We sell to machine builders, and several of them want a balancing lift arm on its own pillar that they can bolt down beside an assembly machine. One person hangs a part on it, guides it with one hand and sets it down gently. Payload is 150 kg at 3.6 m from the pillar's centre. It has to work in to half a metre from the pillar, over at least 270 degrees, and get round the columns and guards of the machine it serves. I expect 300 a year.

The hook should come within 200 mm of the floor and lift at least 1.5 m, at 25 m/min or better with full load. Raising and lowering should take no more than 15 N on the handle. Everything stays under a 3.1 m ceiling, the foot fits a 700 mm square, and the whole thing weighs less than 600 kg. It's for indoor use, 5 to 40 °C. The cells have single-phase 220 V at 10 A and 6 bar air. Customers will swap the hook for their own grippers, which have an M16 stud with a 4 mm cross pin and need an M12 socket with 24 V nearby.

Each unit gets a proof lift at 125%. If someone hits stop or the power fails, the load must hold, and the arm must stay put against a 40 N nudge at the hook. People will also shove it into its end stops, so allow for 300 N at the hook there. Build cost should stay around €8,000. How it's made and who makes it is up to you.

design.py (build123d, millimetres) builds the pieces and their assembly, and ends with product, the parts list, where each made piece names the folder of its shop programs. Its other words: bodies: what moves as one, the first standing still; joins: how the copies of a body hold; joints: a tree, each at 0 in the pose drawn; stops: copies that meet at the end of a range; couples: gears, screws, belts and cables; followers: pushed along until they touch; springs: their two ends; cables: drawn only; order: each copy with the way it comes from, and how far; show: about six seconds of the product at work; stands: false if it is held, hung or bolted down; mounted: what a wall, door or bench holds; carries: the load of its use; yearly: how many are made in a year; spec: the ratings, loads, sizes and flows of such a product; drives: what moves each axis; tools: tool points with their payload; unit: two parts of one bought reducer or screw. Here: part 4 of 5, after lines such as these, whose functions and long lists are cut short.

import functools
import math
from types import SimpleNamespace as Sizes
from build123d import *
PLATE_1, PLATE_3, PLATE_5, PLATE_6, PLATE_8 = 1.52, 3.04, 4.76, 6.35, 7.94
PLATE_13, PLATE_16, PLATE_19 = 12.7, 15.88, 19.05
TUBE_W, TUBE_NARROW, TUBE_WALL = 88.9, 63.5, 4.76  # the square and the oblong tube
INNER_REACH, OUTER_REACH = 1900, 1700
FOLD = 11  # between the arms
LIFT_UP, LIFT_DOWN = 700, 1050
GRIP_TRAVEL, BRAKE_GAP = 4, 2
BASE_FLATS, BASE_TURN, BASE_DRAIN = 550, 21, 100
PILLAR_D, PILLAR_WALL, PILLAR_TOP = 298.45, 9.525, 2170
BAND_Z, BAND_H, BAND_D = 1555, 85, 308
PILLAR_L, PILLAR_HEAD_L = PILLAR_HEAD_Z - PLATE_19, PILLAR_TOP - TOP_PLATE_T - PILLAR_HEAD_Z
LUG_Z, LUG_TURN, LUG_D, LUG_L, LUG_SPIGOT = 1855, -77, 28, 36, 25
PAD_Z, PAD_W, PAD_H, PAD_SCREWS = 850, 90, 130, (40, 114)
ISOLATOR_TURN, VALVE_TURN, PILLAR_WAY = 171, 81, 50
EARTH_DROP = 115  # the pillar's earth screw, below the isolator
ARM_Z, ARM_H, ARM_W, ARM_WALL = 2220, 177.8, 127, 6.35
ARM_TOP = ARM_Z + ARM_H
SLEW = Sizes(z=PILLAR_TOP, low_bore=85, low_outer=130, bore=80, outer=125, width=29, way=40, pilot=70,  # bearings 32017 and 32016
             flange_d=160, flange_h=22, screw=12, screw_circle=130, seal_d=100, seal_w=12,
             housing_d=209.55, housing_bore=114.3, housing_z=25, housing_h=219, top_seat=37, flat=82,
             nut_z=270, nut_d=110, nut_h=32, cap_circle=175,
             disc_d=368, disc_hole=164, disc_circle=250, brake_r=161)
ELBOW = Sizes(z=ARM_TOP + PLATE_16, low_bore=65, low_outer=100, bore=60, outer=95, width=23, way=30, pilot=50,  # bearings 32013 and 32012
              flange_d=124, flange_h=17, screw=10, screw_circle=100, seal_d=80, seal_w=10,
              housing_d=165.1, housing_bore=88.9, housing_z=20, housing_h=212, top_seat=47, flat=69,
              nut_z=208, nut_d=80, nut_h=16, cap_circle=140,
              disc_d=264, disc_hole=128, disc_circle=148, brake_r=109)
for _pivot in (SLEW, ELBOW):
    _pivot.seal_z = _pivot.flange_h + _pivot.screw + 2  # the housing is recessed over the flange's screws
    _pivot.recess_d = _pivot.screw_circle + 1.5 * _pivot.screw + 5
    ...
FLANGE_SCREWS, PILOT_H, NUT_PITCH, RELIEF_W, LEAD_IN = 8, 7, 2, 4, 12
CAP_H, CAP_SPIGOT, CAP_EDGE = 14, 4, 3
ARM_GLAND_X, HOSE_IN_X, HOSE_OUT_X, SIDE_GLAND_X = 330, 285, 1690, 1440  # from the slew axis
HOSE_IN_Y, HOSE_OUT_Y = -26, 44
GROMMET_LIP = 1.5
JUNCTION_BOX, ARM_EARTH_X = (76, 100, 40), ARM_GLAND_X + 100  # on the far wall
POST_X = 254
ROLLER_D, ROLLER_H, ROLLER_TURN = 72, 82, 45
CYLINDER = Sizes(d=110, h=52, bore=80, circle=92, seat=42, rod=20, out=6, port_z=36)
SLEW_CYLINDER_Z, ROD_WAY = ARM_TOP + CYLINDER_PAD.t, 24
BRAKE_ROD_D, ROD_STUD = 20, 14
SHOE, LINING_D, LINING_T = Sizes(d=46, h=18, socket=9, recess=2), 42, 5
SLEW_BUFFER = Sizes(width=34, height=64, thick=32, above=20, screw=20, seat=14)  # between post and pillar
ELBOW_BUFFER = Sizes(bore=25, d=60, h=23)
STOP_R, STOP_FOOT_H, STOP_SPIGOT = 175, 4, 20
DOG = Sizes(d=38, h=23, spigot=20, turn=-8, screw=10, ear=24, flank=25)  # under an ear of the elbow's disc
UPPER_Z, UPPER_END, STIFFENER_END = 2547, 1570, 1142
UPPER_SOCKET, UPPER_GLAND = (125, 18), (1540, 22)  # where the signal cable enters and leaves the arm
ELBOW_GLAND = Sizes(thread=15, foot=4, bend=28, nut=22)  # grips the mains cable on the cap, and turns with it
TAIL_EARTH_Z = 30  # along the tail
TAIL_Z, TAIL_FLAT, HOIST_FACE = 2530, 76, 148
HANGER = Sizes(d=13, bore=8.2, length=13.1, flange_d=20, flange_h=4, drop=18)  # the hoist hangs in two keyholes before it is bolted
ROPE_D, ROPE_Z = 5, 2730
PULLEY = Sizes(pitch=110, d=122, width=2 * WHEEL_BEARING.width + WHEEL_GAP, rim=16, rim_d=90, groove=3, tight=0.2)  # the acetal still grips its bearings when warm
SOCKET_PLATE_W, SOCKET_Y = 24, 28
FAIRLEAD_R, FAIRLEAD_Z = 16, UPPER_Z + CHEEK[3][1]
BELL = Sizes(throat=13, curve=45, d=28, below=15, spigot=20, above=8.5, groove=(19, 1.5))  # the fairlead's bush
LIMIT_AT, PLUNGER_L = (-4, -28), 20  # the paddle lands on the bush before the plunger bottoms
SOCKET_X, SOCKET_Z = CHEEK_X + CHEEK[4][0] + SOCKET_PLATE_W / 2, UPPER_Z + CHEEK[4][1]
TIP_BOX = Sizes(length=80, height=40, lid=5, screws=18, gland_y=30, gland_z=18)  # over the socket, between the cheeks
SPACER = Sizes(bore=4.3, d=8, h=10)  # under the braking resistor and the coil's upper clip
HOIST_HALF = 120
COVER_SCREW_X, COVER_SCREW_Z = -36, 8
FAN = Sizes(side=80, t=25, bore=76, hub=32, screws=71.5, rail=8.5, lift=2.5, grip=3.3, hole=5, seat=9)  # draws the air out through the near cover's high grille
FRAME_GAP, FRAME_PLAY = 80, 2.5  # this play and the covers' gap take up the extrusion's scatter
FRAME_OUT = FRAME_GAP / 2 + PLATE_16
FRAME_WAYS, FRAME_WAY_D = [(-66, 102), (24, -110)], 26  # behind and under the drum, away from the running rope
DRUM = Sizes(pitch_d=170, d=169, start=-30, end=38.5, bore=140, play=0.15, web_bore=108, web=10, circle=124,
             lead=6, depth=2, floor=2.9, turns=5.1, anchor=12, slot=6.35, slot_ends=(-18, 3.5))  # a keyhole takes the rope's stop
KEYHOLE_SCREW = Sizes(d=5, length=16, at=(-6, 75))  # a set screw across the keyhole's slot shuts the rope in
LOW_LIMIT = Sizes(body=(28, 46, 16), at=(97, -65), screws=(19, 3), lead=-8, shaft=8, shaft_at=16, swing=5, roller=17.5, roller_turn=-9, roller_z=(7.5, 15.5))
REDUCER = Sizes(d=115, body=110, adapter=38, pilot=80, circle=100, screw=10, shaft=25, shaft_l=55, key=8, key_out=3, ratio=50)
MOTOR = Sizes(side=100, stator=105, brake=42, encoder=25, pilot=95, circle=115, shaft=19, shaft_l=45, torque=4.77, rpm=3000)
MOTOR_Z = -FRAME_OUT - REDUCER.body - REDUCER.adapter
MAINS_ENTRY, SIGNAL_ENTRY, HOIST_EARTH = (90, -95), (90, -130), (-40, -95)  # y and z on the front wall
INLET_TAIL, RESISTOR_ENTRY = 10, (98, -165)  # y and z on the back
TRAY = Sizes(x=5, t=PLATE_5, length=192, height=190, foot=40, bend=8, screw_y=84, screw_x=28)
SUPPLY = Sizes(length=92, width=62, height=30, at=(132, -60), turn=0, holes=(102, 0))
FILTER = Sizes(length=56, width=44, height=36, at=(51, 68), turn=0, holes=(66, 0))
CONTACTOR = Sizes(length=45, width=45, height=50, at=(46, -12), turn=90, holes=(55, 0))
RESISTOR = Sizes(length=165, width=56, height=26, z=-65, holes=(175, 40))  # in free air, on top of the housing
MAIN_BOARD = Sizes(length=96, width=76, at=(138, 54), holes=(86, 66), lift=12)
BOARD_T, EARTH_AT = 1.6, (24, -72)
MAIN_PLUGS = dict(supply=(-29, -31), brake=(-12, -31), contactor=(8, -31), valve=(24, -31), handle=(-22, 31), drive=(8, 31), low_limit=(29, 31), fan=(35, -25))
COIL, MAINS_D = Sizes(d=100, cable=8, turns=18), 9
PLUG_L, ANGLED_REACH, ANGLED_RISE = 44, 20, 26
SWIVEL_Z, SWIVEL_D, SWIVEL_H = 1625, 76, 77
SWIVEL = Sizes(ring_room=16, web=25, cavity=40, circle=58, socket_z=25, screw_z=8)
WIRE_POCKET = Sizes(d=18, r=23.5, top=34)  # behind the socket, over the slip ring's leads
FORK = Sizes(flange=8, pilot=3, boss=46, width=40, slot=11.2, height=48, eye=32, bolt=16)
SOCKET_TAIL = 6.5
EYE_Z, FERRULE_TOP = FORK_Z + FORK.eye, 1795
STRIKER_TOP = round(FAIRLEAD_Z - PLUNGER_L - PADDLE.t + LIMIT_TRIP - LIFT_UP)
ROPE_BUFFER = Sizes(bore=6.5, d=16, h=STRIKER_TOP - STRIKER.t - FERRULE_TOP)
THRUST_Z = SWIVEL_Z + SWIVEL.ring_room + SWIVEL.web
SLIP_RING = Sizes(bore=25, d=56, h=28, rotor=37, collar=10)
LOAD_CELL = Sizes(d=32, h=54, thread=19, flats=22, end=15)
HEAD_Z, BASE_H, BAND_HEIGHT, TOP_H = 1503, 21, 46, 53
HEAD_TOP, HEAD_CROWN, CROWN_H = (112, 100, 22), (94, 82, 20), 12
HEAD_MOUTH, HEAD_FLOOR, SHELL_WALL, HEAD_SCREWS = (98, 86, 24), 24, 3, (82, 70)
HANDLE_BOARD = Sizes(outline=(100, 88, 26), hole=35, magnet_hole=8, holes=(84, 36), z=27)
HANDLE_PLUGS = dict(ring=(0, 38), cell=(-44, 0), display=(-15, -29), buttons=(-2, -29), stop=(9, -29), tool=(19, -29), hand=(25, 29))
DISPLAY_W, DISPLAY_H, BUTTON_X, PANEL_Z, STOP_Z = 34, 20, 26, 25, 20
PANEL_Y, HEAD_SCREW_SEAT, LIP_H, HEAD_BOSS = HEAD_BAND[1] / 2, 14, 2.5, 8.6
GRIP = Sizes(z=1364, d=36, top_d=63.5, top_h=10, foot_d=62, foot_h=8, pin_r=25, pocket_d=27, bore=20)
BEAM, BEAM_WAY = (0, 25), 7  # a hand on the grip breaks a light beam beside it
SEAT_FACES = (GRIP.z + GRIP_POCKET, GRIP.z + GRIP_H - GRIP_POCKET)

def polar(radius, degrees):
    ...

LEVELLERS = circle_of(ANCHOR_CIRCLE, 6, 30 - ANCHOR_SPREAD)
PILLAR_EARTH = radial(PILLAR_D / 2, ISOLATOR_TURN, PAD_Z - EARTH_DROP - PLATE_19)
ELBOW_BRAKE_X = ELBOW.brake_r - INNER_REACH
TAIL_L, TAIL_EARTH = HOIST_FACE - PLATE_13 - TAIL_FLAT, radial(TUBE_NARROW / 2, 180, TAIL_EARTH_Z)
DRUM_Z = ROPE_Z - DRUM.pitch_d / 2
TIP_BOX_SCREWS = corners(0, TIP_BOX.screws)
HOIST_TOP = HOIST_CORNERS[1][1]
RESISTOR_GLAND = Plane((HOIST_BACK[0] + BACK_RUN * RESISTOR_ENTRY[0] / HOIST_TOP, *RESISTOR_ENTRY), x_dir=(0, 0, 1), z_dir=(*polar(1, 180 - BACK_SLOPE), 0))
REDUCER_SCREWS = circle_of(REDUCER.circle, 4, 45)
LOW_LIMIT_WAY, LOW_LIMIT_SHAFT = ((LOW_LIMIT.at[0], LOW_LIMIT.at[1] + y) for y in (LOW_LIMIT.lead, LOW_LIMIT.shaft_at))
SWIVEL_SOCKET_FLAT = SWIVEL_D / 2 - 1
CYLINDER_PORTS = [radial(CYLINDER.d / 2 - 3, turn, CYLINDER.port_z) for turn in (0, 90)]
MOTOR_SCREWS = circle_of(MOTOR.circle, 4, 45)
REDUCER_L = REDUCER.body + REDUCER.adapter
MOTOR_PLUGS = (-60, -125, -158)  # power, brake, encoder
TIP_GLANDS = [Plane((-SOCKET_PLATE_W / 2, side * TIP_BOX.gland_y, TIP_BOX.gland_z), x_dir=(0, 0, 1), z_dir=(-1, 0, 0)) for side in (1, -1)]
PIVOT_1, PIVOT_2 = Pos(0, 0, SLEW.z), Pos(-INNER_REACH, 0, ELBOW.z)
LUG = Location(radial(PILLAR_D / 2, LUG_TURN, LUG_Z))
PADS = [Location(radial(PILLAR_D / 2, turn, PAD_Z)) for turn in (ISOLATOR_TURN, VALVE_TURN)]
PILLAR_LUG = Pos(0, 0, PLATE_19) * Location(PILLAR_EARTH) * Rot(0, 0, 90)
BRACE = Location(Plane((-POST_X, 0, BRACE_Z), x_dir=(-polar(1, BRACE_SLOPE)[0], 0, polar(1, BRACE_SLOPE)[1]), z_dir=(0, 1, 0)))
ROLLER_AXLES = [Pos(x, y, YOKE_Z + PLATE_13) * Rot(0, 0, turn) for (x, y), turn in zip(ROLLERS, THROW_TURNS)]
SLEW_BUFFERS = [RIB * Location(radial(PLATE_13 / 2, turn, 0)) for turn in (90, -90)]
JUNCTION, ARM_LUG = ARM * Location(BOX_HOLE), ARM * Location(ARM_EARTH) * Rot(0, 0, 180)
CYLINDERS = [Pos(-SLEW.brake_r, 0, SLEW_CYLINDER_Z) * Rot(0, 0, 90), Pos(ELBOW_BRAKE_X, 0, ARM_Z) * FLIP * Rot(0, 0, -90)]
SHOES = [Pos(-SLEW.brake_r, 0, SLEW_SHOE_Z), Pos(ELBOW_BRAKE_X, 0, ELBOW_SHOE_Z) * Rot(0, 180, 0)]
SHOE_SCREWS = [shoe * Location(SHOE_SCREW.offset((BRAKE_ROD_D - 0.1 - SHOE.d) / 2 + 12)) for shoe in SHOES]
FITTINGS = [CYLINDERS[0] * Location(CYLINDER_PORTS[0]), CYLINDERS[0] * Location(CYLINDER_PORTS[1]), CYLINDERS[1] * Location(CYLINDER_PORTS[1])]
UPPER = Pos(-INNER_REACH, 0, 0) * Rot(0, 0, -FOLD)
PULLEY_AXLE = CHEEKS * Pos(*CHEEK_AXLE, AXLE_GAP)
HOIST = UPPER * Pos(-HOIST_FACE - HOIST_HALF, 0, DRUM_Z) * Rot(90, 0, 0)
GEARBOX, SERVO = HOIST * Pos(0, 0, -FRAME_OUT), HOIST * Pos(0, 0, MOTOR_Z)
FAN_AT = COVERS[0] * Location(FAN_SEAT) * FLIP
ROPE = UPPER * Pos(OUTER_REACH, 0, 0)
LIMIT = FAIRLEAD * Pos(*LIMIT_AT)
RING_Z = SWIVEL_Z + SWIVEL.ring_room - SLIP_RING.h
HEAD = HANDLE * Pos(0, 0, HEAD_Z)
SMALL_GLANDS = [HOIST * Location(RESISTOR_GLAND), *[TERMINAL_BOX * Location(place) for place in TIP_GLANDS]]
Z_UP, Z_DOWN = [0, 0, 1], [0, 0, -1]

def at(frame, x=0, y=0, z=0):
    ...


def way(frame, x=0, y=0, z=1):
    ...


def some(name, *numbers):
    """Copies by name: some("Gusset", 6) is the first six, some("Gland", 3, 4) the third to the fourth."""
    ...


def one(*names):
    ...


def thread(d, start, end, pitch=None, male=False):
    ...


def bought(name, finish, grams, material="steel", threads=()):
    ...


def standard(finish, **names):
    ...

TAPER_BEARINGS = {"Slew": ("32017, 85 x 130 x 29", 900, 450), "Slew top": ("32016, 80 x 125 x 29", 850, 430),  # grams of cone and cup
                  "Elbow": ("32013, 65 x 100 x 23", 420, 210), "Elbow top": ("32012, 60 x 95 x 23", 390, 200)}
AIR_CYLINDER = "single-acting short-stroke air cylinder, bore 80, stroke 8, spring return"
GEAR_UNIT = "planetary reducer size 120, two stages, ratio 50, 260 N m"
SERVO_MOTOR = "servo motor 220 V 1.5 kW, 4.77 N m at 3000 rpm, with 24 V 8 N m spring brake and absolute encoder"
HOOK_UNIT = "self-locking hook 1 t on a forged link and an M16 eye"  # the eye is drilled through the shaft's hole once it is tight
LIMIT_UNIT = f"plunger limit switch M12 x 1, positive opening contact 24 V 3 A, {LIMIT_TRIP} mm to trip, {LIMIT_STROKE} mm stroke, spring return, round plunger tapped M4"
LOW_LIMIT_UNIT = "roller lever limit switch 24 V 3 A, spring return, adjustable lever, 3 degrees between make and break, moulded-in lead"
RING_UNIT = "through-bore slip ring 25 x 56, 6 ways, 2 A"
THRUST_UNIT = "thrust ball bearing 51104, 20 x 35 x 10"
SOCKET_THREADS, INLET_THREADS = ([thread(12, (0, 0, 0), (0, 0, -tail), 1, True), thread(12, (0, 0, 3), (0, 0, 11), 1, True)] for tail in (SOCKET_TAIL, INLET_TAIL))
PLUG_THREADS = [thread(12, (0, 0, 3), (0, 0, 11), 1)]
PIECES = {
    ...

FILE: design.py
    **standard("blackened steel", Levelling_screw="ISO4017 M16x50", Levelling_nut="ISO4035 M16", Slew_disc_screw="ISO10642 M8x25",
               Slew_shaft_screw="ISO4762 M12x45", Roller_screw="ISO4762 M10x25", Cylinder_screw="ISO4762 M6x50",
               Elbow_shaft_screw="ISO4762 M10x30", Elbow_disc_screw="ISO10642 M6x20", Stop_screw="ISO4762 M10x30",
               Keeper_screw="ISO7380 M6x16", Pulley_screw="ISO7380 M10x25", Buffer_screw="ISO4762 M6x20", Cover_screw="ISO7380 M4x10", Housing_screw="ISO10642 M6x16",
               Hatch_screw="ISO7380 M4x8", Shoe_screw="ISO4026 M5x12", Fan_screw="ISO7380 M4x35", Switch_screw="ISO4762 M4x25",
               Keyhole_screw=f"ISO4026 M{KEYHOLE_SCREW.d}x{KEYHOLE_SCREW.length}",
               Post_screw="ISO4762 M8x20", Reducer_screw="ISO4762 M10x30", Motor_screw="ISO4762 M8x25", Drum_screw="ISO4762 M6x20",
               Hub_screw="ISO4762 M10x30", Guide_screw="ISO4762 M5x45", Tray_screw="ISO4762 M6x16", Fork_screw="ISO4762 M6x25",
               Stator_screw="ISO4026 M4x10", Rotor_screw="ISO4026 M4x6", Head_screw="ISO4762 M4x60"),
    **standard("brass", Insert="INSERT M4x8"),
    **standard("black plastic", Gland="GLAND M16", Small_gland="GLAND M12"),
    "Elbow gland": bought("90 degree elbow cable gland M16 x 1.5 with a long thread, for 5 to 10 mm cable", "black plastic", 18, "PA6",
                          [thread(16, (0, 0, 0), (0, 0, -ELBOW_GLAND.thread), 1.5, True)]),
    "Gland nut": bought("lock nut M16 x 1.5", "black plastic", 2, "PA6", [thread(16, (0, 0, 0), (0, 0, 5), 1.5)]),
    "Spacer": bought(f"spacer {SPACER.bore} x {SPACER.d} x {SPACER.h}", "stainless steel", 3, "stainless steel"),
    "Terminal box": bought(f"terminal box {TIP_BOX.length} x {TIP_BOX.height} x {SOCKET_PLATE_W}, IP65, with 8 spring terminals for 24 V and a gasket", "black plastic", 55, "PC", [
        *[thread(4, (x, y, 0), (x, y, 8)) for x, y in TIP_BOX_SCREWS], *[thread(12, p.origin, p.origin - p.z_dir * 9, 1.5) for p in TIP_GLANDS]]),
    "Fan": bought(f"axial fan {FAN.side} x {FAN.side} x {FAN.t}, 24 V 2 W, 60 m3/h", "black plastic", 85, "PA6"),
    "Lower limit switch": bought(LOW_LIMIT_UNIT, "dark grey plastic", 50, "PA6"),
    "Lower limit lever": bought(LOW_LIMIT_UNIT, "steel", 20),
    **standard("black rubber", Stop_bumper="FOOT 14x2"),
    "Slew buffer": bought("polyurethane buffer block 34 x 64 x 32, 90 Shore A, with a moulded-in washer", "#e9a81c plastic", 78, "rubber"),
    "Elbow buffer": bought("polyurethane bush 25 x 60 x 23, 90 Shore A", "black rubber", 64, "rubber"),
    "Brace pad": bought("closed-cell rubber foam channel 20 thick, 64 x 89 inside, 1 m long, self-adhesive", "black rubber", 600, "rubber"),
    "Rope buffer": bought(f"polyurethane spring tube 6.5 x 16 x {ROPE_BUFFER.h:g}", "black rubber", 17, "rubber"),
    "Brake lining": bought(f"moulded friction lining {LINING_D} x {LINING_T}, friction 0.4 on steel", "#4a3626 plastic", 14, "bakelite"),
    "Shaft bushing": bought("open rubber plug for a 40 mm bore", "black rubber", 11, "rubber"),
    "Cable grommet": bought("rubber grommet for a 40 mm hole in 6 mm plate", "black rubber", 7, "rubber"),
    "Hose grommet": bought("rubber grommet for a 10 mm hole in 6 mm plate", "black rubber", 1, "rubber"),
    "Isolator": bought("enclosed isolator 250 V 20 A with 12 A fuse, 30 mA residual current breaker, mains inlet, cable clamp and earth terminal", "light grey plastic", 320, "PC"),
    "Air valve": bought("3/2 solenoid air valve 24 V 2 W, normally open, with a check valve in its inlet and 6 mm push-in ports", "grey plastic", 210, "aluminium"),
    "Junction box": bought("junction box with a keyed 5-pole coupler 250 V 16 A, cable clamps and an earth terminal", "light grey plastic", 170, "PC"),
    **{f"{name} {ring}": bought(f"tapered roller bearing {size}", "steel", grams)
       for name, (size, *masses) in TAPER_BEARINGS.items() for ring, grams in zip(("cone", "cup"), masses)},
    "Slew seal": bought("radial shaft seal 100 x 130 x 12", "black rubber", 90, "rubber NBR"),
    "Cap seal": bought("radial shaft seal 95 x 115 x 12", "black rubber", 55, "rubber NBR"),
    "Elbow seal": bought("radial shaft seal 80 x 100 x 10", "black rubber", 42, "rubber NBR"),
    **{name: bought(f"precision lock nut M{p.bore} x 2", "blackened steel", grams, threads=[thread(p.bore, (0, 0, 0), (0, 0, p.nut_h), NUT_PITCH)])
       for name, p, grams in (("Slew nut", SLEW, 1080), ("Elbow nut", ELBOW, 260))},
    "Brake cylinder": bought(AIR_CYLINDER, "aluminium", 760, "aluminium",
                             [thread(5, port.origin, port.origin - port.z_dir * 6) for port in CYLINDER_PORTS]),
    "Brake piston": bought(AIR_CYLINDER, "steel", 240, threads=[thread(10, (0, 0, -CYLINDER.out), (0, 0, ROD_STUD + 3 - CYLINDER.out))]),
    "Air fitting": bought("push-in fitting M5 for 6 mm tube", "nickel", 6, "brass", [thread(5, (0, 0, 0), (0, 0, -4), male=True)]),
    "Brake bush": bought("flanged bronze bush 20 x 25 x 16", "bronze", 30, "bronze"),
    "Socket": bought("M12 panel socket, 8 pins, A-coded, 2 A", "nickel", 14, "brass", SOCKET_THREADS),
    "Straight plug": bought("M12 plug, 8 pins, A-coded, 2 A, straight", "black plastic", 18, "PA6", PLUG_THREADS),
    "Angled plug": bought("M12 plug, 8 pins, A-coded, 2 A, angled", "black plastic", 20, "PA6", PLUG_THREADS),
    "Mains socket": bought("M12 power inlet, 4 pins and earth, K-coded, 630 V 12 A", "nickel", 18, "brass", INLET_THREADS),
    "Mains plug": bought("M12 power plug, 4 shrouded contacts and earth, K-coded, 630 V 12 A, straight, with a cable clamp", "black plastic", 24, "PA6", PLUG_THREADS),
    "Socket cap": bought("M12 sealing cap", "black plastic", 1, "PA6", PLUG_THREADS),
    "Limit sensor": bought(LIMIT_UNIT, "black plastic", 28, "brass", [thread(12, (0, 0, PLATE_5), (0, 0, -8), 1, True)]),
    "Limit plunger": bought(LIMIT_UNIT, "steel", 9, threads=[thread(4, (0, 0, -PLUNGER_L), (0, 0, 9 - PLUNGER_L))]),
    "Hand sensor": bought("retro-reflective photoelectric sensor M8 x 1, 24 V", "black plastic", 5, "PA6", [thread(8, (0, 0, 0), (0, 0, 14), 1, True)]),
    "Reflector": bought("press-in reflector 6 x 8", "black plastic", 0.3, "acrylic"),
    "Reducer housing": bought(GEAR_UNIT, "aluminium", 4900, threads=[
        *[thread(REDUCER.screw, (x, y, 0), (x, y, -16)) for x, y in REDUCER_SCREWS],
        *[thread(8, (x, y, -REDUCER_L), (x, y, 18 - REDUCER_L)) for x, y in MOTOR_SCREWS]]),
    "Reducer output": bought(GEAR_UNIT, "steel", 2400, threads=[thread(10, (0, 0, REDUCER.shaft_l), (0, 0, REDUCER.shaft_l - 26))]),
    "Reducer input": bought(GEAR_UNIT, "steel", 700),
    "Motor stator": bought(SERVO_MOTOR, "black paint", 4200), "Motor rotor": bought(SERVO_MOTOR, "steel", 1400),
    "Hub inner ring": bought("ball bearing 6008-2RS, 40 x 68 x 15", "steel", 70), "Hub outer ring": bought("ball bearing 6008-2RS, 40 x 68 x 15", "steel", 120),
    "Wire rope": bought("wire rope 5 mm 19x7 stainless with a swaged end stop", "stainless steel", 240, "stainless steel"),
    "Servo drive": bought("servo drive 220 V 1.5 kW, 9 A, 27 A peak, with its own fan, two safe torque off inputs, two overtravel inputs and a brake relay", "dark grey plastic", 1500, "aluminium"),
    "Power supply": bought("switching power supply 220 V to 24 V 2.2 A 50 W", "aluminium", 230, "aluminium"),
    "Mains filter": bought("mains filter 250 V 16 A with terminals", "nickel", 210),
    "Contactor": bought("contactor 2 poles 250 V 20 A, coil 24 V 3 W", "light grey plastic", 190, "PA6"),
    "Braking resistor": bought("braking resistor 50 ohm 200 W in an aluminium case, IP65, with a thermal switch", "aluminium", 430, "aluminium"),
    "Earth lug": bought("ring terminal M4 for 1.5 mm2", "tin", 0.7, "copper"),
    "Coiled cable": bought("coiled cable PUR 6 x 0.5 mm2, 8 mm, coil 100", "black rubber", 420, "TPU"),
    "Rope eye": bought("thimble and swaged ferrule on 5 mm wire rope", "stainless steel", 45, "stainless steel"),
    "Shoulder bolt": bought("shoulder bolt ISO 7379 16 x 40 M12", "zinc steel", 110, threads=[thread(12, (0, 0, -FORK.width), (0, 0, -FORK.width - 16), male=True)]),
    "Cable clip": bought("P-clip for 8 mm cable", "black plastic", 2, "PA6"),
    "Thrust seat": bought(THRUST_UNIT, "steel", 22), "Thrust race": bought(THRUST_UNIT, "steel", 17),
    "Slip ring stator": bought(RING_UNIT, "black plastic", 70, "PA6"),
    "Slip ring rotor": bought(RING_UNIT, "aluminium", 45, "aluminium",
                              [thread(4, (SLIP_RING.rotor / 2, 0, -SLIP_RING.collar / 2), (SLIP_RING.bore / 2, 0, -SLIP_RING.collar / 2))]),
    "Load cell": bought("in-line load cell 5 kN, M12, 2 mV/V, with hexagon ends and cross holes", "stainless steel", 190, "stainless steel",
                        [thread(12, (0, 0, 0), (0, 0, LOAD_CELL.thread)), thread(12, (0, 0, LOAD_CELL.h), (0, 0, LOAD_CELL.h - LOAD_CELL.thread))]),
    "Display": bought("OLED display 0.96 inch 5 V with adhesive bezel", "#10201c plastic", 8, "PC"),
    "Push button": bought("push button 12 mm, 24 V", "dark grey plastic", 7, "PA6", [thread(12, (0, 0, 0), (0, 0, -12), 1, True)]),
    "Panel nut": bought("panel nut M12 x 1", "nickel", 1.3, "brass", [thread(12, (0, 0, 0), (0, 0, 3), 1)]),
    "Stop button": bought("latching emergency stop button 16 mm, two opening contacts 24 V 3 A, twist to reset", "#c0281e plastic", 20, "PA6", [thread(16, (0, 0, 0), (0, 0, -12), 1, True)]),
    "Stop button nut": bought("panel nut M16 x 1", "black plastic", 2, "PA6", [thread(16, (0, 0, 0), (0, 0, 4), 1)]),
    "Hook eye": bought(HOOK_UNIT, "#a3202a paint", 85, threads=[thread(16, (0, 0, 0), (0, 0, 16), male=True)]),
    "Hook link": bought(HOOK_UNIT, "#a3202a paint", 45),
    "Hook": bought(HOOK_UNIT, "#a3202a paint", 230),
}

PIECES["Base plate"]["threads"] = [thread(16, (x, y, PLATE_19), (x, y, 0)) for x, y in LEVELLERS]
PIECES["Tail"]["threads"] = [thread(4, TAIL_EARTH.origin, TAIL_EARTH.origin - TAIL_EARTH.z_dir * TUBE_WALL)]
PIECES["Pillar"]["threads"] = [thread(4, PILLAR_EARTH.origin, PILLAR_EARTH.origin - PILLAR_EARTH.z_dir * PILLAR_WALL)]

HOIST_PARTS = [
    *one("Hoist housing", "Hatch cover", "Motor plate", "Bearing plate", "Reducer housing", "Motor stator",
         "Hub outer ring", "Rope guide", "Tray", "Servo drive", "Power supply", "Mains filter", "Contactor", "Braking resistor",
         "Earth lug", "Earth screw", "Main board", "Fan", "Lower limit switch", "Mains socket", "Small gland"), "Panel nut-5",
    *some("Fan screw", 4), *some("Fan nut", 4), *some("Switch screw", 2), *some("Spacer", 4),
    *some("Hoist cover", 2), *some("Cover screw", 4), *some("Hatch screw", 4), *some("Hanger bush", 2), *some("Hoist bolt", 4), *some("Housing screw", 2),
    *some("Frame post", 5), *some("Guard sleeve", 5), *some("Cable duct", 2), *some("Post screw", 10), *some("Reducer screw", 4), *some("Motor screw", 4),
    *some("Guide screw", 2), *some("Tray screw", 2), *some("Device screw", 10), *some("Resistor screw", 4), *some("Standoff", 4), *some("Main board screw", 4)]

# The rope's eye, the link and the hook swing freely, and the coil stretches with the lift; each is listed with one body
BODIES = {
    "pillar": one("Base plate", "Pillar"),
    "lower arm": [
        *one("Head housing", "Slew cup", "Slew top cup", "Slew seal", "Head cap", "Cap seal", "Lower arm", "Nose plate", "Drop post", "Stop rib", "Yoke web",
             "Top yoke", "Bottom yoke", "Brace", "Brace heel", "Brace pad", "Arm cover", "Gland plate", "Junction box", "Cylinder pad",
             "Port plug", "Elbow stop", "Elbow buffer", "Elbow pad", "Elbow shaft", "Elbow cone", "Elbow top cone", "Elbow nut"),
        *some("Cap screw", 4), *some("Nose cheek", 2), *some("Roller sleeve", 2), *some("Roller axle", 2), *some("Thick washer", 2),
        *some("Wheel inner ring", 4), *some("Wheel spacer", 4), *some("Roller screw", 2), *some("Brake cylinder", 2), *some("Cylinder screw", 8),
        *some("Air fitting", 3), *some("Brake bush", 2), *some("Gland", 2), *some("Cable grommet", 3, 4), *some("Hose grommet", 2), *some("Elbow shaft screw", 8),
        *some("Slew buffer", 2), *some("Buffer screw", 2), *some("Arm cover screw", 8), *some("Diaphragm", 2), *some("Pad screw", 9, 12), "Earth lug-3", "Earth screw-3"],
    "near roller": ["Roller-2", *some("Wheel outer ring", 3, 4)],
    "far roller": ["Roller-1", *some("Wheel outer ring", 2)],
    "slew shoe": ["Brake piston-1", "Slew brake rod-1", "Brake shoe-1", "Shoe screw-1", "Brake lining-1"],
    "elbow shoe": ["Brake piston-2", "Elbow brake rod-1", "Brake shoe-2", "Shoe screw-2", "Brake lining-2"],
    "upper arm": [
        *one("Elbow housing", "Elbow cup", "Elbow top cup", "Elbow seal", "Elbow cap", "Elbow disc", "Stop dog", "Stop screw", "Upper arm", "Stiffener",
             "Stiffener cap", "Tail", "Tail plate", "Socket plate", "Fairlead", "Fairlead bush", "Bush clip", "Limit sensor", "Socket", "Straight plug",
             "Coiled cable", "Elbow gland", "Gland nut", "Mains plug", "Terminal box", "Top clip screw"),
        *some("Small gland", 2, 3), *some("Box screw", 2), "Cable clip-2", "Spacer-5", *some("Earth lug", 4, 5), *some("Earth screw", 4, 5),
        *some("Cap screw", 5, 8), *some("Elbow disc screw", 8), "Thick washer-3", *some("Tip cheek", 2), *some("Keeper", 3),
        *some("Keeper screw", 6), "Wheel axle-1", "Wheel spacer-5", *some("Wheel inner ring", 5, 6), *some("Pulley spacer", 2), *some("Pulley screw", 2),
        *some("Gland", 3, 4), "Socket-4", "Angled plug-2", "Panel nut-4", *HOIST_PARTS],
    "plunger": one("Limit plunger", "Limit paddle", "Paddle screw"),
    "rope feeler": one("Lower limit lever"),
    "pulley": ["Pulley-1", *some("Wheel outer ring", 5, 6)],
    "drum": [*one("Drum", "Drive disc", "Reducer output", "Hub washer", "Hub screw", "Hub inner ring", "Wire rope", "Keyhole screw"), *some("Drum screw", 6)],
    "rotor": one("Motor rotor", "Reducer input"),
    "hanger": [*one("Swivel housing", "Swivel fork", "Rope eye", "Rope buffer", "Striker cone", "Shoulder bolt", "Bolt nut", "Coil footer", "Cable clip",
                    "Clip screw", "Angled plug", "Thrust seat", "Slip ring stator", "Stator screw"), "Socket-2", *some("Fork screw", 4)],
    "handle": [
        *one("Handle shaft", "Swivel stem", "Thrust race", "Stem nut", "Slip ring rotor", "Rotor screw", "Load cell", "Head core", "Head base", "Head band",
             "Head top", "Handle board", "Display", "Stop button", "Stop button nut", "Pin bushing", "Hand sensor", "Sensor nut",
             "Hook eye", "Hook pin", "Hook link", "Hook"),
        *some("Stem washer", 2), *some("Lock pin", 3), *some("Grip spring", 2), *some("Seat clip", 2), *some("Insert", 4), *some("Head screw", 4),
        *some("Handle board screw", 4), *some("Push button", 2), *some("Panel nut", 3), "Socket-3", "Socket cap-1"],
    "grip": [*one("Grip", "Grip pin", "Magnet", "Reflector"), *some("Grip bushing", 2)],
    "lower seat": ["Spring seat-1"],
    "upper seat": ["Spring seat-2"],
}


def joined(how, host, *copies):
    return [[copy, host, how] for copy in copies]


JOINS = [
    # Screws and brake rods go in with medium threadlocker
    # MIG fillet welds; the pillar's head is butt welded all round at both ends, in grooves over a backing, and the welds are ground flush
    *joined("weld", "Pillar-1", *one("Base plate", "Pillar head"), *some("Gusset", 6), *some("Pillar pad", 2)),
    *joined("weld", "Pillar head-1", *one("Pillar top", "Slew stop")),
    ["Track band-1", "Pillar head-1", "press"],  # warmed to 200 C and dropped on its collar, with the butt weld cold
    *joined("weld", "Base plate-1", *some("Gusset", 6)),
    *joined("weld", "Lower arm-1", *one("Head housing", "Nose plate", "Drop post", "Brace heel", "Elbow stop", "Elbow pad", "Cylinder pad"), *some("Diaphragm", 2), *some("Nose cheek", 2)),
    *joined("weld", "Nose plate-1", *some("Nose cheek", 2)),
    *joined("weld", "Drop post-1", "Brace-1", "Top yoke-1", "Stop rib-1"), ["Brace-1", "Brace heel-1", "weld"],
    *joined("weld", "Yoke web-1", *one("Top yoke", "Bottom yoke")),
    *joined("weld", "Elbow housing-1", *one("Upper arm", "Stiffener", "Tail")),
    *joined("weld", "Upper arm-1", "Stiffener-1", *some("Tip cheek", 2)),
    ["Stiffener cap-1", "Stiffener-1", "weld"], ["Tail plate-1", "Tail-1", "weld"],
    *joined("weld", "Socket plate-1", *some("Tip cheek", 2)), *joined("weld", "Fairlead-1", *some("Tip cheek", 2)),
    *joined("press", "Head housing-1", *one("Slew cup", "Slew top cup", "Slew seal")), ["Cap seal-1", "Head cap-1", "press"],
    *joined("press", "Elbow housing-1", *one("Elbow cup", "Elbow top cup", "Elbow seal")),
    *joined("press", "Roller-1", *some("Wheel outer ring", 2)), *joined("press", "Roller-2", *some("Wheel outer ring", 3, 4)),
    *joined("press", "Pulley-1", *some("Wheel outer ring", 5, 6)), *joined("press", "Lower arm-1", *some("Brake bush", 2)),
    *joined("snap", "Lower arm-1", *some("Hose grommet", 2), *some("Cable grommet", 3, 4)), *[[f"Cable grommet-{k}", f"Pillar pad-{k}", "snap"] for k in (1, 2)],
    ["Shaft bushing-1", "Slew shaft-1", "press"],
    ["Brace pad-1", "Brace-1", "glue"], ["Stop bumper-1", "Slew stop-1", "glue"], ["Elbow buffer-1", "Elbow stop-1", "press"],
    *[[f"Brake lining-{k}", f"Brake shoe-{k}", "glue"] for k in (1, 2)],
    ["Hub inner ring-1", "Drive disc-1", "press"], ["Hub outer ring-1", "Bearing plate-1", "glue"],
    ["Bush clip-1", "Fairlead bush-1", "snap"], *joined("snap", "Handle shaft-1", *some("Seat clip", 2)),
    ["Rope eye-1", "Shoulder bolt-1", "linked"], ["Wire rope-1", "Drum-1", "linked"], ["Display-1", "Head band-1", "glue"],
    ["Rope buffer-1", "Rope eye-1", "rests"], ["Striker cone-1", "Rope buffer-1", "press"],  # both are threaded on the rope before its stop is swaged
    *joined("press", "Tray-1", *some("Standoff", 4)), *joined("press", "Head top-1", *some("Insert", 4)),  # clinched and heat-set
    *joined("press", "Grip-1", "Grip pin-1", "Reflector-1", *some("Grip bushing", 2)), ["Pin bushing-1", "Head base-1", "press"],
    ["Magnet-1", "Grip pin-1", "glue"],
    *joined("press", "Handle shaft-1", "Hook pin-1", "Lock pin-1"), *joined("press", "Swivel stem-1", *some("Lock pin", 2, 3)),
    ["Hook link-1", "Hook eye-1", "linked"], ["Hook-1", "Hook link-1", "linked"],
]

BUFFER_CORNER = (POST_X - TUBE_NARROW - SLEW_BUFFER.width, PLATE_13 / 2 + SLEW_BUFFER.thick)
SLEW_STOP = math.degrees(math.atan2(BUFFER_CORNER[1], BUFFER_CORNER[0]) + math.asin(LUG_D / 2 / math.hypot(*BUFFER_CORNER)))
SLEW_RANGE = [round(LUG_TURN - 180 + SLEW_STOP, 2), round(LUG_TURN + 180 - SLEW_STOP, 2)]
ELBOW_STOP_ANGLE = 2 * math.degrees(math.asin((ELBOW_BUFFER.d + DOG.d) / 4 / STOP_R))
ELBOW_RANGE = [round(FOLD - DOG.turn + ELBOW_STOP_ANGLE - 360, 2), round(FOLD - DOG.turn - ELBOW_STOP_ANGLE, 2)]
ROPE_PER_DEGREE = math.pi * DRUM.pitch_d / 360
PULLEY_RATIO, ROLLER_RATIO = DRUM.pitch_d / PULLEY.pitch, BAND_D / ROLLER_D
DRUM_TORQUE = round(MOTOR.torque * REDUCER.ratio * 0.94)
# At 6 bar, less the return spring. They are parking brakes: 187 and 126 N m, and they slip before a jolt can strain the arms
BRAKE_FORCE = round(0.6 * math.pi * CYLINDER.bore ** 2 / 4 - 120, -1)
PADDLE_TRAVEL = PLUNGER_L - BELL.below
WORLD = Pos()


def joint(name, kind, on, moves, point, axis, span=None, **more):
    return {"name": name, "type": kind, "on": on, "moves": moves, "at": point, "axis": axis, **({"range": span} if span else {}), **more}

JOINTS = [
    joint("slew", "hinge", "pillar", "lower arm", at(PIVOT_1), Z_UP, SLEW_RANGE),
    joint("far roller", "hinge", "lower arm", "far roller", at(ROLLER_AXLES[0]), Z_UP),
    joint("near roller", "hinge", "lower arm", "near roller", at(ROLLER_AXLES[1]), Z_UP),
    joint("slew brake", "slide", "lower arm", "slew shoe", at(SHOES[0]), Z_DOWN, [0, BRAKE_GAP]),
    joint("elbow brake", "slide", "lower arm", "elbow shoe", at(SHOES[1]), Z_UP, [0, BRAKE_GAP]),
    joint("elbow", "hinge", "lower arm", "upper arm", at(PIVOT_2), Z_UP, ELBOW_RANGE),
    joint("drum", "hinge", "upper arm", "drum", at(HOIST), way(HOIST, z=-1), [round(v / ROPE_PER_DEGREE, 1) for v in (-LIFT_UP, LIFT_DOWN)]),
    joint("rotor", "hinge", "upper arm", "rotor", at(SERVO), way(HOIST, z=-1)),
    joint("pulley", "hinge", "upper arm", "pulley", at(PULLEY_AXLE), way(HOIST, z=-1)),
    joint("lift", "cord", "upper arm", "hanger", at(ROPE, z=FAIRLEAD_Z), Z_DOWN, [-LIFT_UP, LIFT_DOWN]),
    joint("limit", "slide", "upper arm", "plunger", at(LIMIT), Z_UP, [0, PADDLE_TRAVEL]),
    joint("lower limit", "hinge", "upper arm", "rope feeler", at(HOIST, *LOW_LIMIT_SHAFT, FRAME_GAP / 2 - LOW_LIMIT.body[2]), way(HOIST), [-LOW_LIMIT.swing, LOW_LIMIT.swing]),
    joint("swivel", "hinge", "hanger", "handle", at(ROPE, z=THRUST_Z), Z_UP),
    joint("grip", "slide", "handle", "grip", at(ROPE, z=GRIP.z), Z_UP, [-GRIP_TRAVEL, GRIP_TRAVEL], holds_by=["Spring seat-1", "Grip-1"]),
    joint("lower seat", "slide", "handle", "lower seat", at(ROPE, z=SEAT_FACES[0]), Z_UP, [-GRIP_TRAVEL, 0]),
    joint("upper seat", "slide", "handle", "upper seat", at(ROPE, z=SEAT_FACES[1]), Z_UP, [0, GRIP_TRAVEL]),
]


def run(body, frame, radius, *points):
    """Points and directions of a cable that follows a line of straights, with round corners."""
    p = [Vector(at(frame, *point)) for point in points]
    ways = [(b - a).normalized() for a, b in zip(p, p[1:])]
    stations = [(p[0], ways[0])]
    for corner, before, after in zip(p[1:], ways, ways[1:]):
        back = radius * math.tan(math.radians(before.get_angle(after)) / 2)
        stations += [(corner - before * back, before), (corner + after * back, after)]
    stations.append((p[-1], ways[-1]))
    kept = [s for k, s in enumerate(stations) if k == 0 or (s[0] - stations[k - 1][0]).length > 0.5]
    return [[body, [round(v, 2) for v in point], [round(v, 4) for v in direction]] for point, direction in kept]


def cable(d, *stretches, finish="black rubber"):
    return {"d": d, "finish": finish, "through": [station for stretch in stretches for station in stretch]}


def hoist_lead(d, *points, finish="grey rubber"):
    return cable(d, run("upper arm", HOIST, 3.4 * d, *points), finish=finish)


def head_lead(*points):
    return cable(2, run("handle", HEAD, 7, *points), finish="grey rubber")


def main_plug(name, out=0):
    """A plug on the main board, or a point that far above it, in the hoist's frame."""
    x, y = MAIN_PLUGS[name]
    return TRAY.x - MAIN_BOARD.lift - BOARD_T - out, MAIN_BOARD.at[1] + y, FRAME_OUT + MAIN_BOARD.at[0] + x


def head_plug(name, out=0, aside=0):
    x, y = HANDLE_PLUGS[name]
    return x + aside, y, HANDLE_BOARD.z + BOARD_T + out


ARM_MID, UPPER_MID, SLEW_TOP = ARM_Z + ARM_H / 2, UPPER_Z + TUBE_W / 2, SLEW.z + SLEW.end
CAP_TOP, PORT_Z, PORT_R = ELBOW.z + ELBOW.top + CAP_H, SLEW_CYLINDER_Z + CYLINDER.port_z, CYLINDER.d / 2 + 3
MAINS_INLET, SIGNAL_GLAND, HOIST_LUG = ((-z, DRUM_Z + y) for y, z in (MAINS_ENTRY, SIGNAL_ENTRY, HOIST_EARTH))
CAP_GLAND_Z, TIP_GLAND_Z, TIP_TERMINAL_X = CAP_TOP + ELBOW_GLAND.foot + ELBOW_GLAND.bend, SOCKET_Z + PLATE_5 + TIP_BOX.gland_z, SOCKET_X - 3
TAIL_LUG, RESISTOR_LEAD_Y = (-TAIL_FLAT - TAIL_EARTH_Z, TUBE_NARROW / 2 + 2), HOIST_TOP + SPACER.h + RESISTOR.height / 2
FILTER_X, SUPPLY_X, CONTACTOR_X = (TRAY.x - TRAY.t - d.height + 1 for d in (FILTER, SUPPLY, CONTACTOR))  # their terminals
PANEL_AT, STOP_AT = BASE_H + PANEL_Z, BASE_H + BAND_HEIGHT + STOP_Z
MAINS_WAY, SIGNAL_WAY = ((FRAME_WAYS[0][0] + side * 4, FRAME_WAYS[0][1] + side * 3.5) for side in (1, -1))
RESISTOR_WAY, PLUG_END = (FRAME_WAYS[0][0] - 5, FRAME_WAYS[0][1] + 6), ANGLED_RISE - 4

# Supply rails
#   220 V, 10 A: inlet > isolator, 12 A fuse and 30 mA breaker > mains cable (PUR for torsion, 3 x 1.5 + 2 x 0.75 mm2) through the slew shaft > junction box
#     on the lower arm > through the elbow shaft and the gland on its cap > plug on the hoist > filter > contactor > servo drive; the filter also feeds
#     the 24 V supply. The gland is tightened with the elbow at mid-swing, so the free metre of cable below it twists 165 degrees either way at most.
#     Earth: a lug each on the pillar, the lower arm and the hoist's tray; a strap from the hoist to the upper arm.
#   24 V, 2.2 A: supply > main board > fan, and > fuse > both limit switches, handle (signal cable, coil, slip ring), tool socket.
#   24 V safe, 1.1 A: back from the handle through the stop button's first contact; its second contact returns the coil of the main board's relay.
#   24 V run, 1 A: safe, through that relay; it alone feeds the contactor's coil, the motor's brake and the air valve. Safe and run each hold one of the
#     drive's torque-off inputs. So either contact, or a broken cable, cuts the drive and sets all three brakes.
#     The return is pulled up: pressed, safe must read low and the return high, so a short or a stuck contact in either channel shows, and bars a restart.
#     Before each start the controller drops the relay with safe live; a welded contact shows as run staying high.
#   5 V: a 0.5 A converter on each board.
#   Air, 6 bar: check valve > valve > 6 mm tube through the slew shaft > slew brake > elbow brake; the valve vents them only while it is powered.
# Loads
#   Motor (9 A, 27 A peak), encoder and braking resistor: servo drive, each by its own cable.
#   Fan (0.08 A): always on. Some 25 m3/h come in by the low grille, the cover's lap and the housing's vents, and carry off the bay's 50 W at 6 K.
#   Motor brake (0.8 A): the drive's brake relay, which opens when the drive trips, in series with a watched transistor on the main board.
#   Contactor coil (0.13 A, in series with the resistor's thermal switch), air valve (0.1 A, by two cores of the mains cable): one transistor each on the main board.
#   Upper limit switch (by a pair of the signal cable) and lower one: each to an overtravel input of the drive; the main board reads them too.
#   Drive and handle: one RS-485 link each.
#   Load cell, two grip sensors, hand sensor, display, buttons: handle board. The hoist runs only while a hand breaks the sensor's beam.
# A cable of several cores is one line, without its plug
CABLES = [
    cable(ROPE_D, run("upper arm", UPPER, PULLEY.pitch / 2, (-HOIST_FACE - HOIST_HALF, 0, ROPE_Z), (OUTER_REACH, 0, ROPE_Z), (OUTER_REACH, 0, FAIRLEAD_Z)),
          [["hanger", at(ROPE, z=STRIKER_TOP), Z_DOWN], ["hanger", at(ROPE, z=FERRULE_TOP), Z_DOWN]],
          finish="stainless steel"),  # one rope with the turns on the drum and the eye
    cable(MAINS_D,  # mains and the air valve's pair, to the junction box
          run("pillar", WORLD, 60, (*polar(PILLAR_D / 2 + PLATE_6 + 2, ISOLATOR_TURN), PAD_Z), (0, -5, PAD_Z), (0, -5, SLEW_TOP - 20)),
          run("lower arm", WORLD, 45, (0, -5, SLEW_TOP + 5), (0, -5, SLEW_TOP + 75), (-ARM_GLAND_X, 0, ARM_TOP + 85), (-ARM_GLAND_X, 0, ARM_MID + 5.5),
              (-ARM_GLAND_X, ARM_W / 2 + 2, ARM_MID + 5.5))),
    cable(MAINS_D,  # on through the gland on the elbow's cap to the plug on the hoist
          run("lower arm", WORLD, 50, (-ARM_GLAND_X, ARM_W / 2 + 2, ARM_MID - 5.5), (-ARM_GLAND_X, -10, ARM_MID - 5.5),
              (-SIDE_GLAND_X, -10, ARM_MID), (-SIDE_GLAND_X, ARM_W / 2 + PLATE_5 + 26, ARM_MID)),
          [["lower arm", [-SIDE_GLAND_X - 55, 135, ARM_MID - 22], [-1, 0, -0.7]], ["lower arm", [305 - INNER_REACH, 100, ARM_Z - 28], [-0.62, -0.25, -0.75]],
           ["lower arm", [140 - INNER_REACH, 42, ARM_Z - 120], [-1, -0.3, 0]], ["lower arm", [-INNER_REACH, 0, ARM_Z - GROMMET_LIP], Z_UP], ["lower arm", at(PIVOT_2), Z_UP]],
          run("upper arm", UPPER, ELBOW_GLAND.bend, (0, 0, CAP_TOP - 30), (0, 0, CAP_GLAND_Z), (0, MAINS_INLET[0] - 10, CAP_GLAND_Z), (-62, *MAINS_INLET),
              (PLUG_L - 4 - HOIST_FACE, *MAINS_INLET))),
    cable(MAINS_D,  # from the inlet, through the upper duct to the filter
          run("upper arm", HOIST, 30, (HOIST_HALF - INLET_TAIL, *MAINS_ENTRY), (*MAINS_WAY, MAINS_ENTRY[1]), (*MAINS_WAY, 112), (FILTER_X + 2, 84, 112))),
    cable(COIL.cable,  # signals, through the upper duct to the plug on the upper arm
          run("upper arm", HOIST, 27, main_plug("handle"), (*SIGNAL_WAY, main_plug("handle")[2]), (*SIGNAL_WAY, SIGNAL_ENTRY[1]), (HOIST_HALF - 10, *SIGNAL_ENTRY)),
          run("upper arm", UPPER, 30, (-HOIST_FACE + 26, *SIGNAL_GLAND), (-70, *SIGNAL_GLAND), (UPPER_SOCKET[0], SIGNAL_GLAND[0], UPPER_Z + TUBE_W + ANGLED_REACH),
              (UPPER_SOCKET[0], UPPER_SOCKET[1] + PLUG_END, UPPER_Z + TUBE_W + ANGLED_REACH))),
    cable(6.5,  # on through the arm, and from gland to gland into the tip's terminal box
          run("upper arm", UPPER, 24, (*UPPER_SOCKET, UPPER_Z + TUBE_W - SOCKET_TAIL), (*UPPER_SOCKET, UPPER_MID),
              (*UPPER_GLAND, UPPER_MID), (*UPPER_GLAND, TIP_GLAND_Z - 42), (UPPER_END + 30, TIP_BOX.gland_y, TIP_GLAND_Z), (TIP_TERMINAL_X, TIP_BOX.gland_y, TIP_GLAND_Z))),
    cable(4,  # the upper limit switch's pair, which joins it in that box
          run("upper arm", ROPE, 14, (*LIMIT_AT, FAIRLEAD_Z + PLATE_5 + 28), (*LIMIT_AT, FAIRLEAD_Z + 48), (-32, -TIP_BOX.gland_y, SOCKET_Z - 6),
              (-32, -TIP_BOX.gland_y, TIP_GLAND_Z), (TIP_TERMINAL_X - OUTER_REACH, -TIP_BOX.gland_y, TIP_GLAND_Z))),
    cable(6,  # air, to the slew brake
          run("pillar", WORLD, 50, (*polar(PILLAR_D / 2 + PLATE_6 + 2, VALVE_TURN), PAD_Z + 4), (0, 5, PAD_Z + 4), (0, 5, SLEW_TOP - 20)),
          run("lower arm", WORLD, 50, (0, 5, SLEW_TOP + 5), (0, 5, SLEW_TOP + 75), (-90, 7, SLEW_TOP + 58)),
          run("lower arm", WORLD, 22, (-130, 25, SLEW_TOP + 45), (-SLEW.brake_r, 101, SLEW_TOP + 15), (-SLEW.brake_r, 101, PORT_Z), (-SLEW.brake_r, PORT_R, PORT_Z))),
    cable(6,  # air, on to the elbow brake
          run("lower arm", WORLD, 21, (-SLEW.brake_r - PORT_R, 0, PORT_Z), (-255, 0, PORT_Z), (-HOSE_IN_X, HOSE_IN_Y, PORT_Z - 4), (-HOSE_IN_X, HOSE_IN_Y, ARM_Z + 30),
              (-HOSE_OUT_X, HOSE_OUT_Y, ARM_Z + 30), (-HOSE_OUT_X, HOSE_OUT_Y, ARM_Z - CYLINDER.port_z), (-HOSE_OUT_X, 0, ARM_Z - CYLINDER.port_z),
              (ELBOW_BRAKE_X + PORT_R, 0, ARM_Z - CYLINDER.port_z))),
    cable(4, run("pillar", WORLD, 30, (*polar(PILLAR_D / 2 + PLATE_6 + 2, ISOLATOR_TURN), PAD_Z - 8), (0, 0, PAD_Z - 8),
                 (*polar(PILLAR_D / 2 + PLATE_6 + 2, VALVE_TURN), PAD_Z - 8))),  # the valve's pair
    cable(3, run("pillar", PADS[0], 11, (0, -50, 16), (0, -74, 16), (0, -88, 2), (0, 13 - EARTH_DROP, 2)), finish="#7aa22a plastic"),  # the pillar's earth
    cable(3, run("lower arm", ARM_LUG, 11, (13, 0, 2), (28, 0, 2), (42, 0, 16), (ARM_EARTH_X - ARM_GLAND_X - JUNCTION_BOX[0] / 2, 0, 16)), finish="#7aa22a plastic"),  # the lower arm's
    cable(3, run("upper arm", UPPER, 11, (*TAIL_LUG, TAIL_Z + TUBE_W / 2 - 13), (*TAIL_LUG, TAIL_Z + 16), (2 - HOIST_FACE, HOIST_LUG[0], TAIL_Z + 16),
                 (2 - HOIST_FACE, HOIST_LUG[0], HOIST_LUG[1] - 13)), finish="#7aa22a plastic"),  # the upper arm's
    hoist_lead(6, (-16, 46, 102), (-16, 10.5, 102)),  # filter to contactor
    hoist_lead(4, (FILTER_X, 60, 120), (-62, 60, 120), (-62, -60, 188), (SUPPLY_X, -60, 188)),  # filter to supply
    hoist_lead(3, (FILTER_X, 54, 84), (-58, 54, 84), (-58, EARTH_AT[1], FRAME_OUT + EARTH_AT[0] + 6), (TRAY.x - TRAY.t - 0.5, EARTH_AT[1], FRAME_OUT + EARTH_AT[0] + 6), finish="#7aa22a plastic"),
    hoist_lead(6, (-30, -34.5, 112), (-30, -103, 112), (40, -103, 112), (40, -75, 112)),  # contactor to drive
    hoist_lead(8, (60, -75, 160), (60, -114, 160), (29, -114, 80), (29, -114, -120), (0, -104, MOTOR_Z + MOTOR_PLUGS[0]), (0, -62, MOTOR_Z + MOTOR_PLUGS[0]),
               finish="#d9661a plastic"),  # motor
    hoist_lead(6, (18, -75, 180), (18, -113, 180), (18, -113, MOTOR_Z - 70), (0, -100, MOTOR_Z + MOTOR_PLUGS[2]), (0, -56, MOTOR_Z + MOTOR_PLUGS[2])),  # encoder
    hoist_lead(5, (25, 75, 192), (25, RESISTOR_WAY[1], 192), (*RESISTOR_WAY, 192), (*RESISTOR_WAY, -125), *[RESISTOR_GLAND.offset(out).origin for out in (-26, 42)],
               (-130, RESISTOR_LEAD_Y, -172), (COVER_SCREW_X, RESISTOR_LEAD_Y, -172), (COVER_SCREW_X, RESISTOR_LEAD_Y, RESISTOR.z - RESISTOR.length / 2),
               finish="black rubber"),  # resistor and its thermal switch, in silicone
    hoist_lead(4, (52, -75, 92), (52, -99, 92), (-42, -99, 92), (-42, -34.5, 92)),  # that switch's pair, on from the drive's terminals to the contactor's coil
    hoist_lead(4, (*LOW_LIMIT_WAY, FRAME_GAP / 2), *[(x, y, main_plug("low_limit")[2]) for x, y in (LOW_LIMIT_WAY, (LOW_LIMIT_WAY[0], 90), (60, 114), (-36, 114))],
               main_plug("low_limit", 27), main_plug("low_limit")),  # lower limit switch
    *[cable(1.6, run("upper arm", HOIST * Pos(0, aside, aside), 8, main_plug("fan"), main_plug("fan", 36), (-45, -95, 229), (-80, -95, 222), (-96, 23, 222), (-97.5, 23, 199)),
            finish=finish) for aside, finish in ((-1, "black rubber"), (1, "red plastic"))],  # fan, with a loop that lets the cover come off
    hoist_lead(4, main_plug("brake"), main_plug("brake", 34), (-40, -118, 140), (24, -122, 100), (24, -102, 70), (24, -102, MOTOR_Z - 40),
               (0, -92, MOTOR_Z + MOTOR_PLUGS[1]), (0, -62, MOTOR_Z + MOTOR_PLUGS[1])),  # brake
    hoist_lead(4, main_plug("brake"), main_plug("brake", 30), *[(x, y, main_plug("brake")[2]) for x, y in ((-38, 104), (45, 104), (45, 75))]),  # to the drive's brake relay
    hoist_lead(4, main_plug("supply"), main_plug("supply", 44), (-50, -40, main_plug("supply")[2]), (SUPPLY_X, -40, main_plug("supply")[2])),
    hoist_lead(3, main_plug("contactor"), main_plug("contactor", 62), (-68, -12, 112), (CONTACTOR_X, -12, 112)),
    hoist_lead(3, main_plug("valve"), main_plug("valve", 50), (-56, 76, 105), (FILTER_X, 76, 105)),  # spliced to the mains cable's spare pair on top of the filter
    hoist_lead(4.5, main_plug("drive"), main_plug("drive", 24), *[(x, y, main_plug("drive")[2]) for x, y in ((-32, 116), (45, 116), (45, 75))]),  # the drive's link and inputs
    cable(3, run("hanger", ROPE, 9, (SWIVEL_SOCKET_FLAT - SOCKET_TAIL, 0, SWIVEL_Z + SWIVEL.socket_z), (WIRE_POCKET.r - 2.5, 0, SWIVEL_Z + SWIVEL.socket_z),
                 (WIRE_POCKET.r - 2.5, 0, SWIVEL_Z + SWIVEL.ring_room - 0.5)), finish="grey rubber"),  # socket to slip ring
    head_lead((0, 15.5, RING_Z - SLIP_RING.collar - HEAD_Z), (0, 15.5, 92), head_plug("ring", 30), head_plug("ring")),
    head_lead((-LOAD_CELL.d / 2, 0, HEAD_FLOOR + LOAD_CELL.h / 2), head_plug("cell", 22), head_plug("cell")),
    head_lead((*BEAM, 14), (*BEAM, 21.5), (16, 48, 21.5), (16, 48, 50), head_plug("hand", 21), head_plug("hand")),
    head_lead((-10, 9 - PANEL_Y, PANEL_AT), (-10, -39, PANEL_AT), head_plug("display", 17), head_plug("display")),
    *[head_lead((side * BUTTON_X, 18 - PANEL_Y, PANEL_AT), (side * BUTTON_X, -29, PANEL_AT), head_plug("buttons", 17), head_plug("buttons")) for side in (-1, 1)],
    *[cable(1.3, run("handle", HEAD, 7, (1.5 * side, -31, STOP_AT - 5), head_plug("stop", 30, side), head_plug("stop", 0, side)), finish="grey rubber") for side in (-3, -1, 1, 3)],
    head_lead((SOCKET_TAIL - HEAD_TOP[0] / 2, 0, STOP_AT), (-34, 0, STOP_AT), (-26, -24, 68), head_plug("tool", 32), head_plug("tool")),
]


def put(copies, source=None, travel=60, **more):
    copies = [copies] if isinstance(copies, str) else copies
    return {"put": copies, **({"from": source, "travel": travel} if source else {}), **more}


def group(name, *steps):
    return {"group": name, "steps": list(steps)}


def one_by_one(copies, places, travel=60):
    return [put(copy, way(place), travel) for copy, place in zip(copies, places)]


def bearing(name, k, source, travel=60):
    return put([f"{name} inner ring-{k}", f"{name} outer ring-{k}"], source, travel)


def taper(name, source, travel):
    return put(one(f"{name} cone", f"{name} cup"), source, travel)


def wheel(wheel_copy, k, sleeve, axis):
    """The steps that give a roller or the pulley its two bearings."""
    return [put(wheel_copy), bearing("Wheel", 2 * k - 1, [-v for v in axis]), put(sleeve, axis, 90), bearing("Wheel", 2 * k, axis)]


NEAR, FAR, OUT, IN = way(HOIST), way(HOIST, z=-1), way(UPPER, 1, 0, 0), way(UPPER, -1, 0, 0)

ORDER = [
    put(some("Anchor stud", 6)),
    group("pillar", put("Base plate-1"), put("Pillar-1", Z_UP),
          *[put(f"Gusset-{k + 1}", [*polar(1, BASE_TURN + 60 * k), 0], 250) for k in range(6)],
          put("Pillar head-1", Z_UP), put("Track band-1", Z_UP, PILLAR_HEAD_L), put("Pillar top-1", Z_UP), put("Slew stop-1", way(LUG)), *one_by_one(some("Pillar pad", 2), PADS)),
    put("@pillar", Z_UP, 120),
    put(some("Levelling nut", 6), Z_UP), put(some("Levelling screw", 6), Z_UP, 80), put(some("Anchor washer", 6), Z_UP, 90),
    put(some("Anchor nut", 6), Z_UP, 90), put(some("Anchor nut", 7, 12), Z_UP, 90),
    put("Stop bumper-1", way(LUG)), *one_by_one(some("Cable grommet", 2), PADS), *one_by_one(one("Isolator", "Air valve"), PADS),
    put(some("Pad screw", 4), way(PADS[0])), put(some("Pad screw", 5, 8), way(PADS[1])), put("Earth lug-2", way(PILLAR_LUG)), put("Earth screw-2", way(PILLAR_LUG)),
    put("Slew disc-1", Z_UP), put(some("Slew disc screw", 6), Z_UP), put("Slew shaft-1", Z_UP), put(some("Slew shaft screw", 8), Z_UP, 320),
    *[step for k, name, side in ((1, "Slew", Z_DOWN), (2, "Elbow", Z_UP)) for step in (
        group(f"{name.lower()} brake", put([f"Brake cylinder-{k}", f"Brake piston-{k}"]), put(f"{name} brake rod-1", side)),
        group(f"{name.lower()} shoe", put(f"Brake shoe-{k}"), put(f"Brake lining-{k}", side)))],
    group("lower arm", put("Lower arm-1"), put("Head housing-1", [1, 0, 0]), put("Diaphragm-1", [-1, 0, 0], 170), put("Diaphragm-2", [-1, 0, 0]), put(one("Elbow pad", "Elbow stop", "Cylinder pad"), Z_UP),
          put(some("Nose cheek", 2), [-1, 0, 0]), put("Nose plate-1", [-1, 0, 0], 80), put("Drop post-1", Z_DOWN), put("Stop rib-1", [1, 0, 0]),
          put("Brace heel-1", Z_DOWN), put("Brace-1", [0, -1, 0], 200), put("Top yoke-1", Z_DOWN), put("Yoke web-1", Z_DOWN), put("Bottom yoke-1", Z_DOWN),
          taper("Slew", Z_DOWN, 80), put("Slew seal-1", Z_DOWN), put("Elbow buffer-1", Z_UP), put("Brake bush-1", Z_DOWN), put("Brake bush-2", Z_UP),
          *one_by_one(some("Slew buffer", 2), SLEW_BUFFERS), *one_by_one(some("Buffer screw", 2), SLEW_BUFFERS),
          put("Brace pad-1", way(BRACE, 0, -1, 0), 120),
          put("@slew brake", Z_UP, 260), put(some("Cylinder screw", 4), Z_UP, 70), put("@elbow brake", Z_DOWN, 260), put(some("Cylinder screw", 5, 8), Z_DOWN, 70),
          put("@slew shoe", Z_DOWN), put("@elbow shoe", Z_UP), *one_by_one(some("Shoe screw", 2), SHOE_SCREWS),
          put("Hose grommet-1", Z_UP), put(["Hose grommet-2", "Cable grommet-4"], Z_DOWN),
          *one_by_one(some("Air fitting", 3), FITTINGS, 20), put("Port plug-1", way(CYLINDERS[1], 1, 0, 0), 30), put("Gland-1", Z_UP),
          put("Elbow shaft-1", Z_UP), put(some("Elbow shaft screw", 8), Z_UP, 260)),
    put("@lower arm", path=[[0, 0, SLEW.end - SLEW.housing_z + 8], [-500, 0, 0]]),
    taper("Slew top", Z_UP, 120), put("Slew spacer-1", Z_UP, 90),
    group("head cap", put("Head cap-1"), put("Cap seal-1", Z_DOWN)), put("@head cap", Z_UP, 90), put(some("Cap screw", 4), Z_UP, 80),
    put("Slew nut-1", Z_UP), put("Shaft bushing-1", Z_UP),
    *[step for k, turn in ((1, 180 - ROLLER_TURN), (2, 180 + ROLLER_TURN)) for step in (
        group(f"roller {k}", *wheel(f"Roller-{k}", k, f"Roller sleeve-{k}", Z_UP), put(f"Wheel spacer-{2 * k - 1}", Z_DOWN), put(f"Wheel spacer-{2 * k}", Z_UP)),
        put(f"@roller {k}", [*polar(1, turn), 0], 150), put(f"Roller axle-{k}", Z_UP, 130), put(f"Thick washer-{k}", Z_DOWN), put(f"Roller screw-{k}", Z_DOWN))],
    put(["Earth lug-3", "Cable grommet-3", *one("Gland plate", "Arm cover")], way(JUNCTION)),
    put(["Earth screw-3", "Junction box-1", "Gland-2", *some("Arm cover screw", 8)], way(JUNCTION)), put(some("Pad screw", 9, 12), way(JUNCTION)),
    group("elbow disc", put("Elbow disc-1"), put("Stop dog-1", Z_DOWN), put("Thick washer-3", Z_UP), put("Stop screw-1", Z_UP)),
    group("upper arm", put("Upper arm-1"), put("Stiffener-1", Z_DOWN), put("Stiffener cap-1", way(UPPER, 1, 0, -1)), put("Elbow housing-1", IN),
          put("Tail-1", IN), put("Tail plate-1", IN), put("Tip cheek-1", NEAR), put(one("Socket plate", "Fairlead"), FAR, 120), put("Tip cheek-2", FAR),
          taper("Elbow", Z_DOWN, 80), put("Elbow seal-1", Z_DOWN), put("@elbow disc", Z_DOWN), put(some("Elbow disc screw", 8), Z_DOWN),
          put(["Socket-4", "Gland-4"], Z_UP), put("Socket-1", Z_DOWN, 120), put("Fairlead bush-1", Z_DOWN), put("Bush clip-1", Z_UP, 150),
          put(one("Limit sensor", "Limit plunger"), Z_UP, 170), put("Panel nut-4", Z_DOWN), put("Limit paddle-1", Z_DOWN), put("Paddle screw-1", Z_DOWN)),
    put("@upper arm", Z_UP, 260),
    taper("Elbow top", Z_UP, 90), put("Elbow nut-1", Z_UP),
    group("pulley", *wheel("Pulley-1", 3, "Wheel spacer-5", NEAR), put("Wheel axle-1", NEAR, 120), put("Pulley spacer-1", FAR), put("Pulley spacer-2", NEAR)),
    put("@pulley", way(UPPER, -0.3, 0, 1), 200), put("Pulley screw-1", NEAR), put("Pulley screw-2", FAR),
    group("terminal box", put("Terminal box-1"), put(some("Small gland", 2, 3), IN)), put("@terminal box", Z_UP), put(some("Box screw", 2), Z_DOWN, 110),
    group("drum", put("Drum-1"), put("Drive disc-1", NEAR, 120), put(some("Drum screw", 6), NEAR), bearing("Hub", 1, NEAR)),
    group("tray", put("Tray-1"), put(some("Standoff", 4), OUT)),
    group("bearing plate", put("Bearing plate-1"), put(one("Lower limit switch", "Lower limit lever"), FAR), put(some("Switch screw", 2), FAR)),
    group("near cover", put("Hoist cover-1"), put("Fan-1", way(FAN_AT)), put(some("Fan screw", 4), way(FAN_AT, z=-1)), put(some("Fan nut", 4), way(FAN_AT), 20)),
    group("hoist", put("Motor plate-1"), put(one("Reducer housing", "Reducer output", "Reducer input"), FAR, 90), put(some("Reducer screw", 4), NEAR),
          put([*some("Frame post", 5), *some("Cable duct", 2)], NEAR), put(some("Post screw", 5), FAR), put(some("Guard sleeve", 5), NEAR, 100),
          put(one("Motor stator", "Motor rotor"), FAR, 80), put(some("Motor screw", 4), FAR, 200),
          put("@drum", NEAR, 120), put("Hub washer-1", NEAR, 80), put("Hub screw-1", NEAR, 100), put("@bearing plate", NEAR), put(some("Post screw", 6, 10), NEAR),
          put("@tray", NEAR), put(some("Tray screw", 2), NEAR, 220),
          put("Servo drive-1", OUT, 130), put(some("Device screw", 4), OUT, 130),
          put(one("Power supply", "Mains filter", "Contactor", "Main board", "Earth lug"), IN, 140),
          put([*some("Device screw", 5, 10), *some("Main board screw", 4), "Earth screw-1"], IN, 140),
          put("Hoist housing-1", FAR, 480), put(some("Housing screw", 2), OUT), put(["Rope guide-1", "Mains socket-1", "Gland-3", "Earth lug-5", *some("Hanger bush", 2)], OUT),
          put([*some("Guide screw", 2), *some("Hoist bolt", 2), "Earth screw-5"], OUT), put("Panel nut-5", IN, 20), put("Small gland-1", way(SMALL_GLANDS[0])),
          put(some("Spacer", 4), Z_UP), put("Braking resistor-1", Z_UP), put(some("Resistor screw", 4), Z_UP),
          put("Hoist cover-2", FAR, 220), put("Cover screw-3", Z_UP), put("Cover screw-4", Z_DOWN)),
    put("@hoist", path=[[0, 0, HANGER.drop], [round(120 * v, 2) for v in IN]]), put(some("Hoist bolt", 3, 4), OUT, 240),
    put("Earth lug-4", FAR), put("Earth screw-4", FAR),
    group("elbow cap", put("Elbow cap-1"), put("Elbow gland-1", Z_UP), put("Gland nut-1", Z_DOWN)), put("@elbow cap", Z_UP), put(some("Cap screw", 5, 8), Z_UP),
    put("Mains plug-1", OUT), put("Angled plug-2", Z_UP),
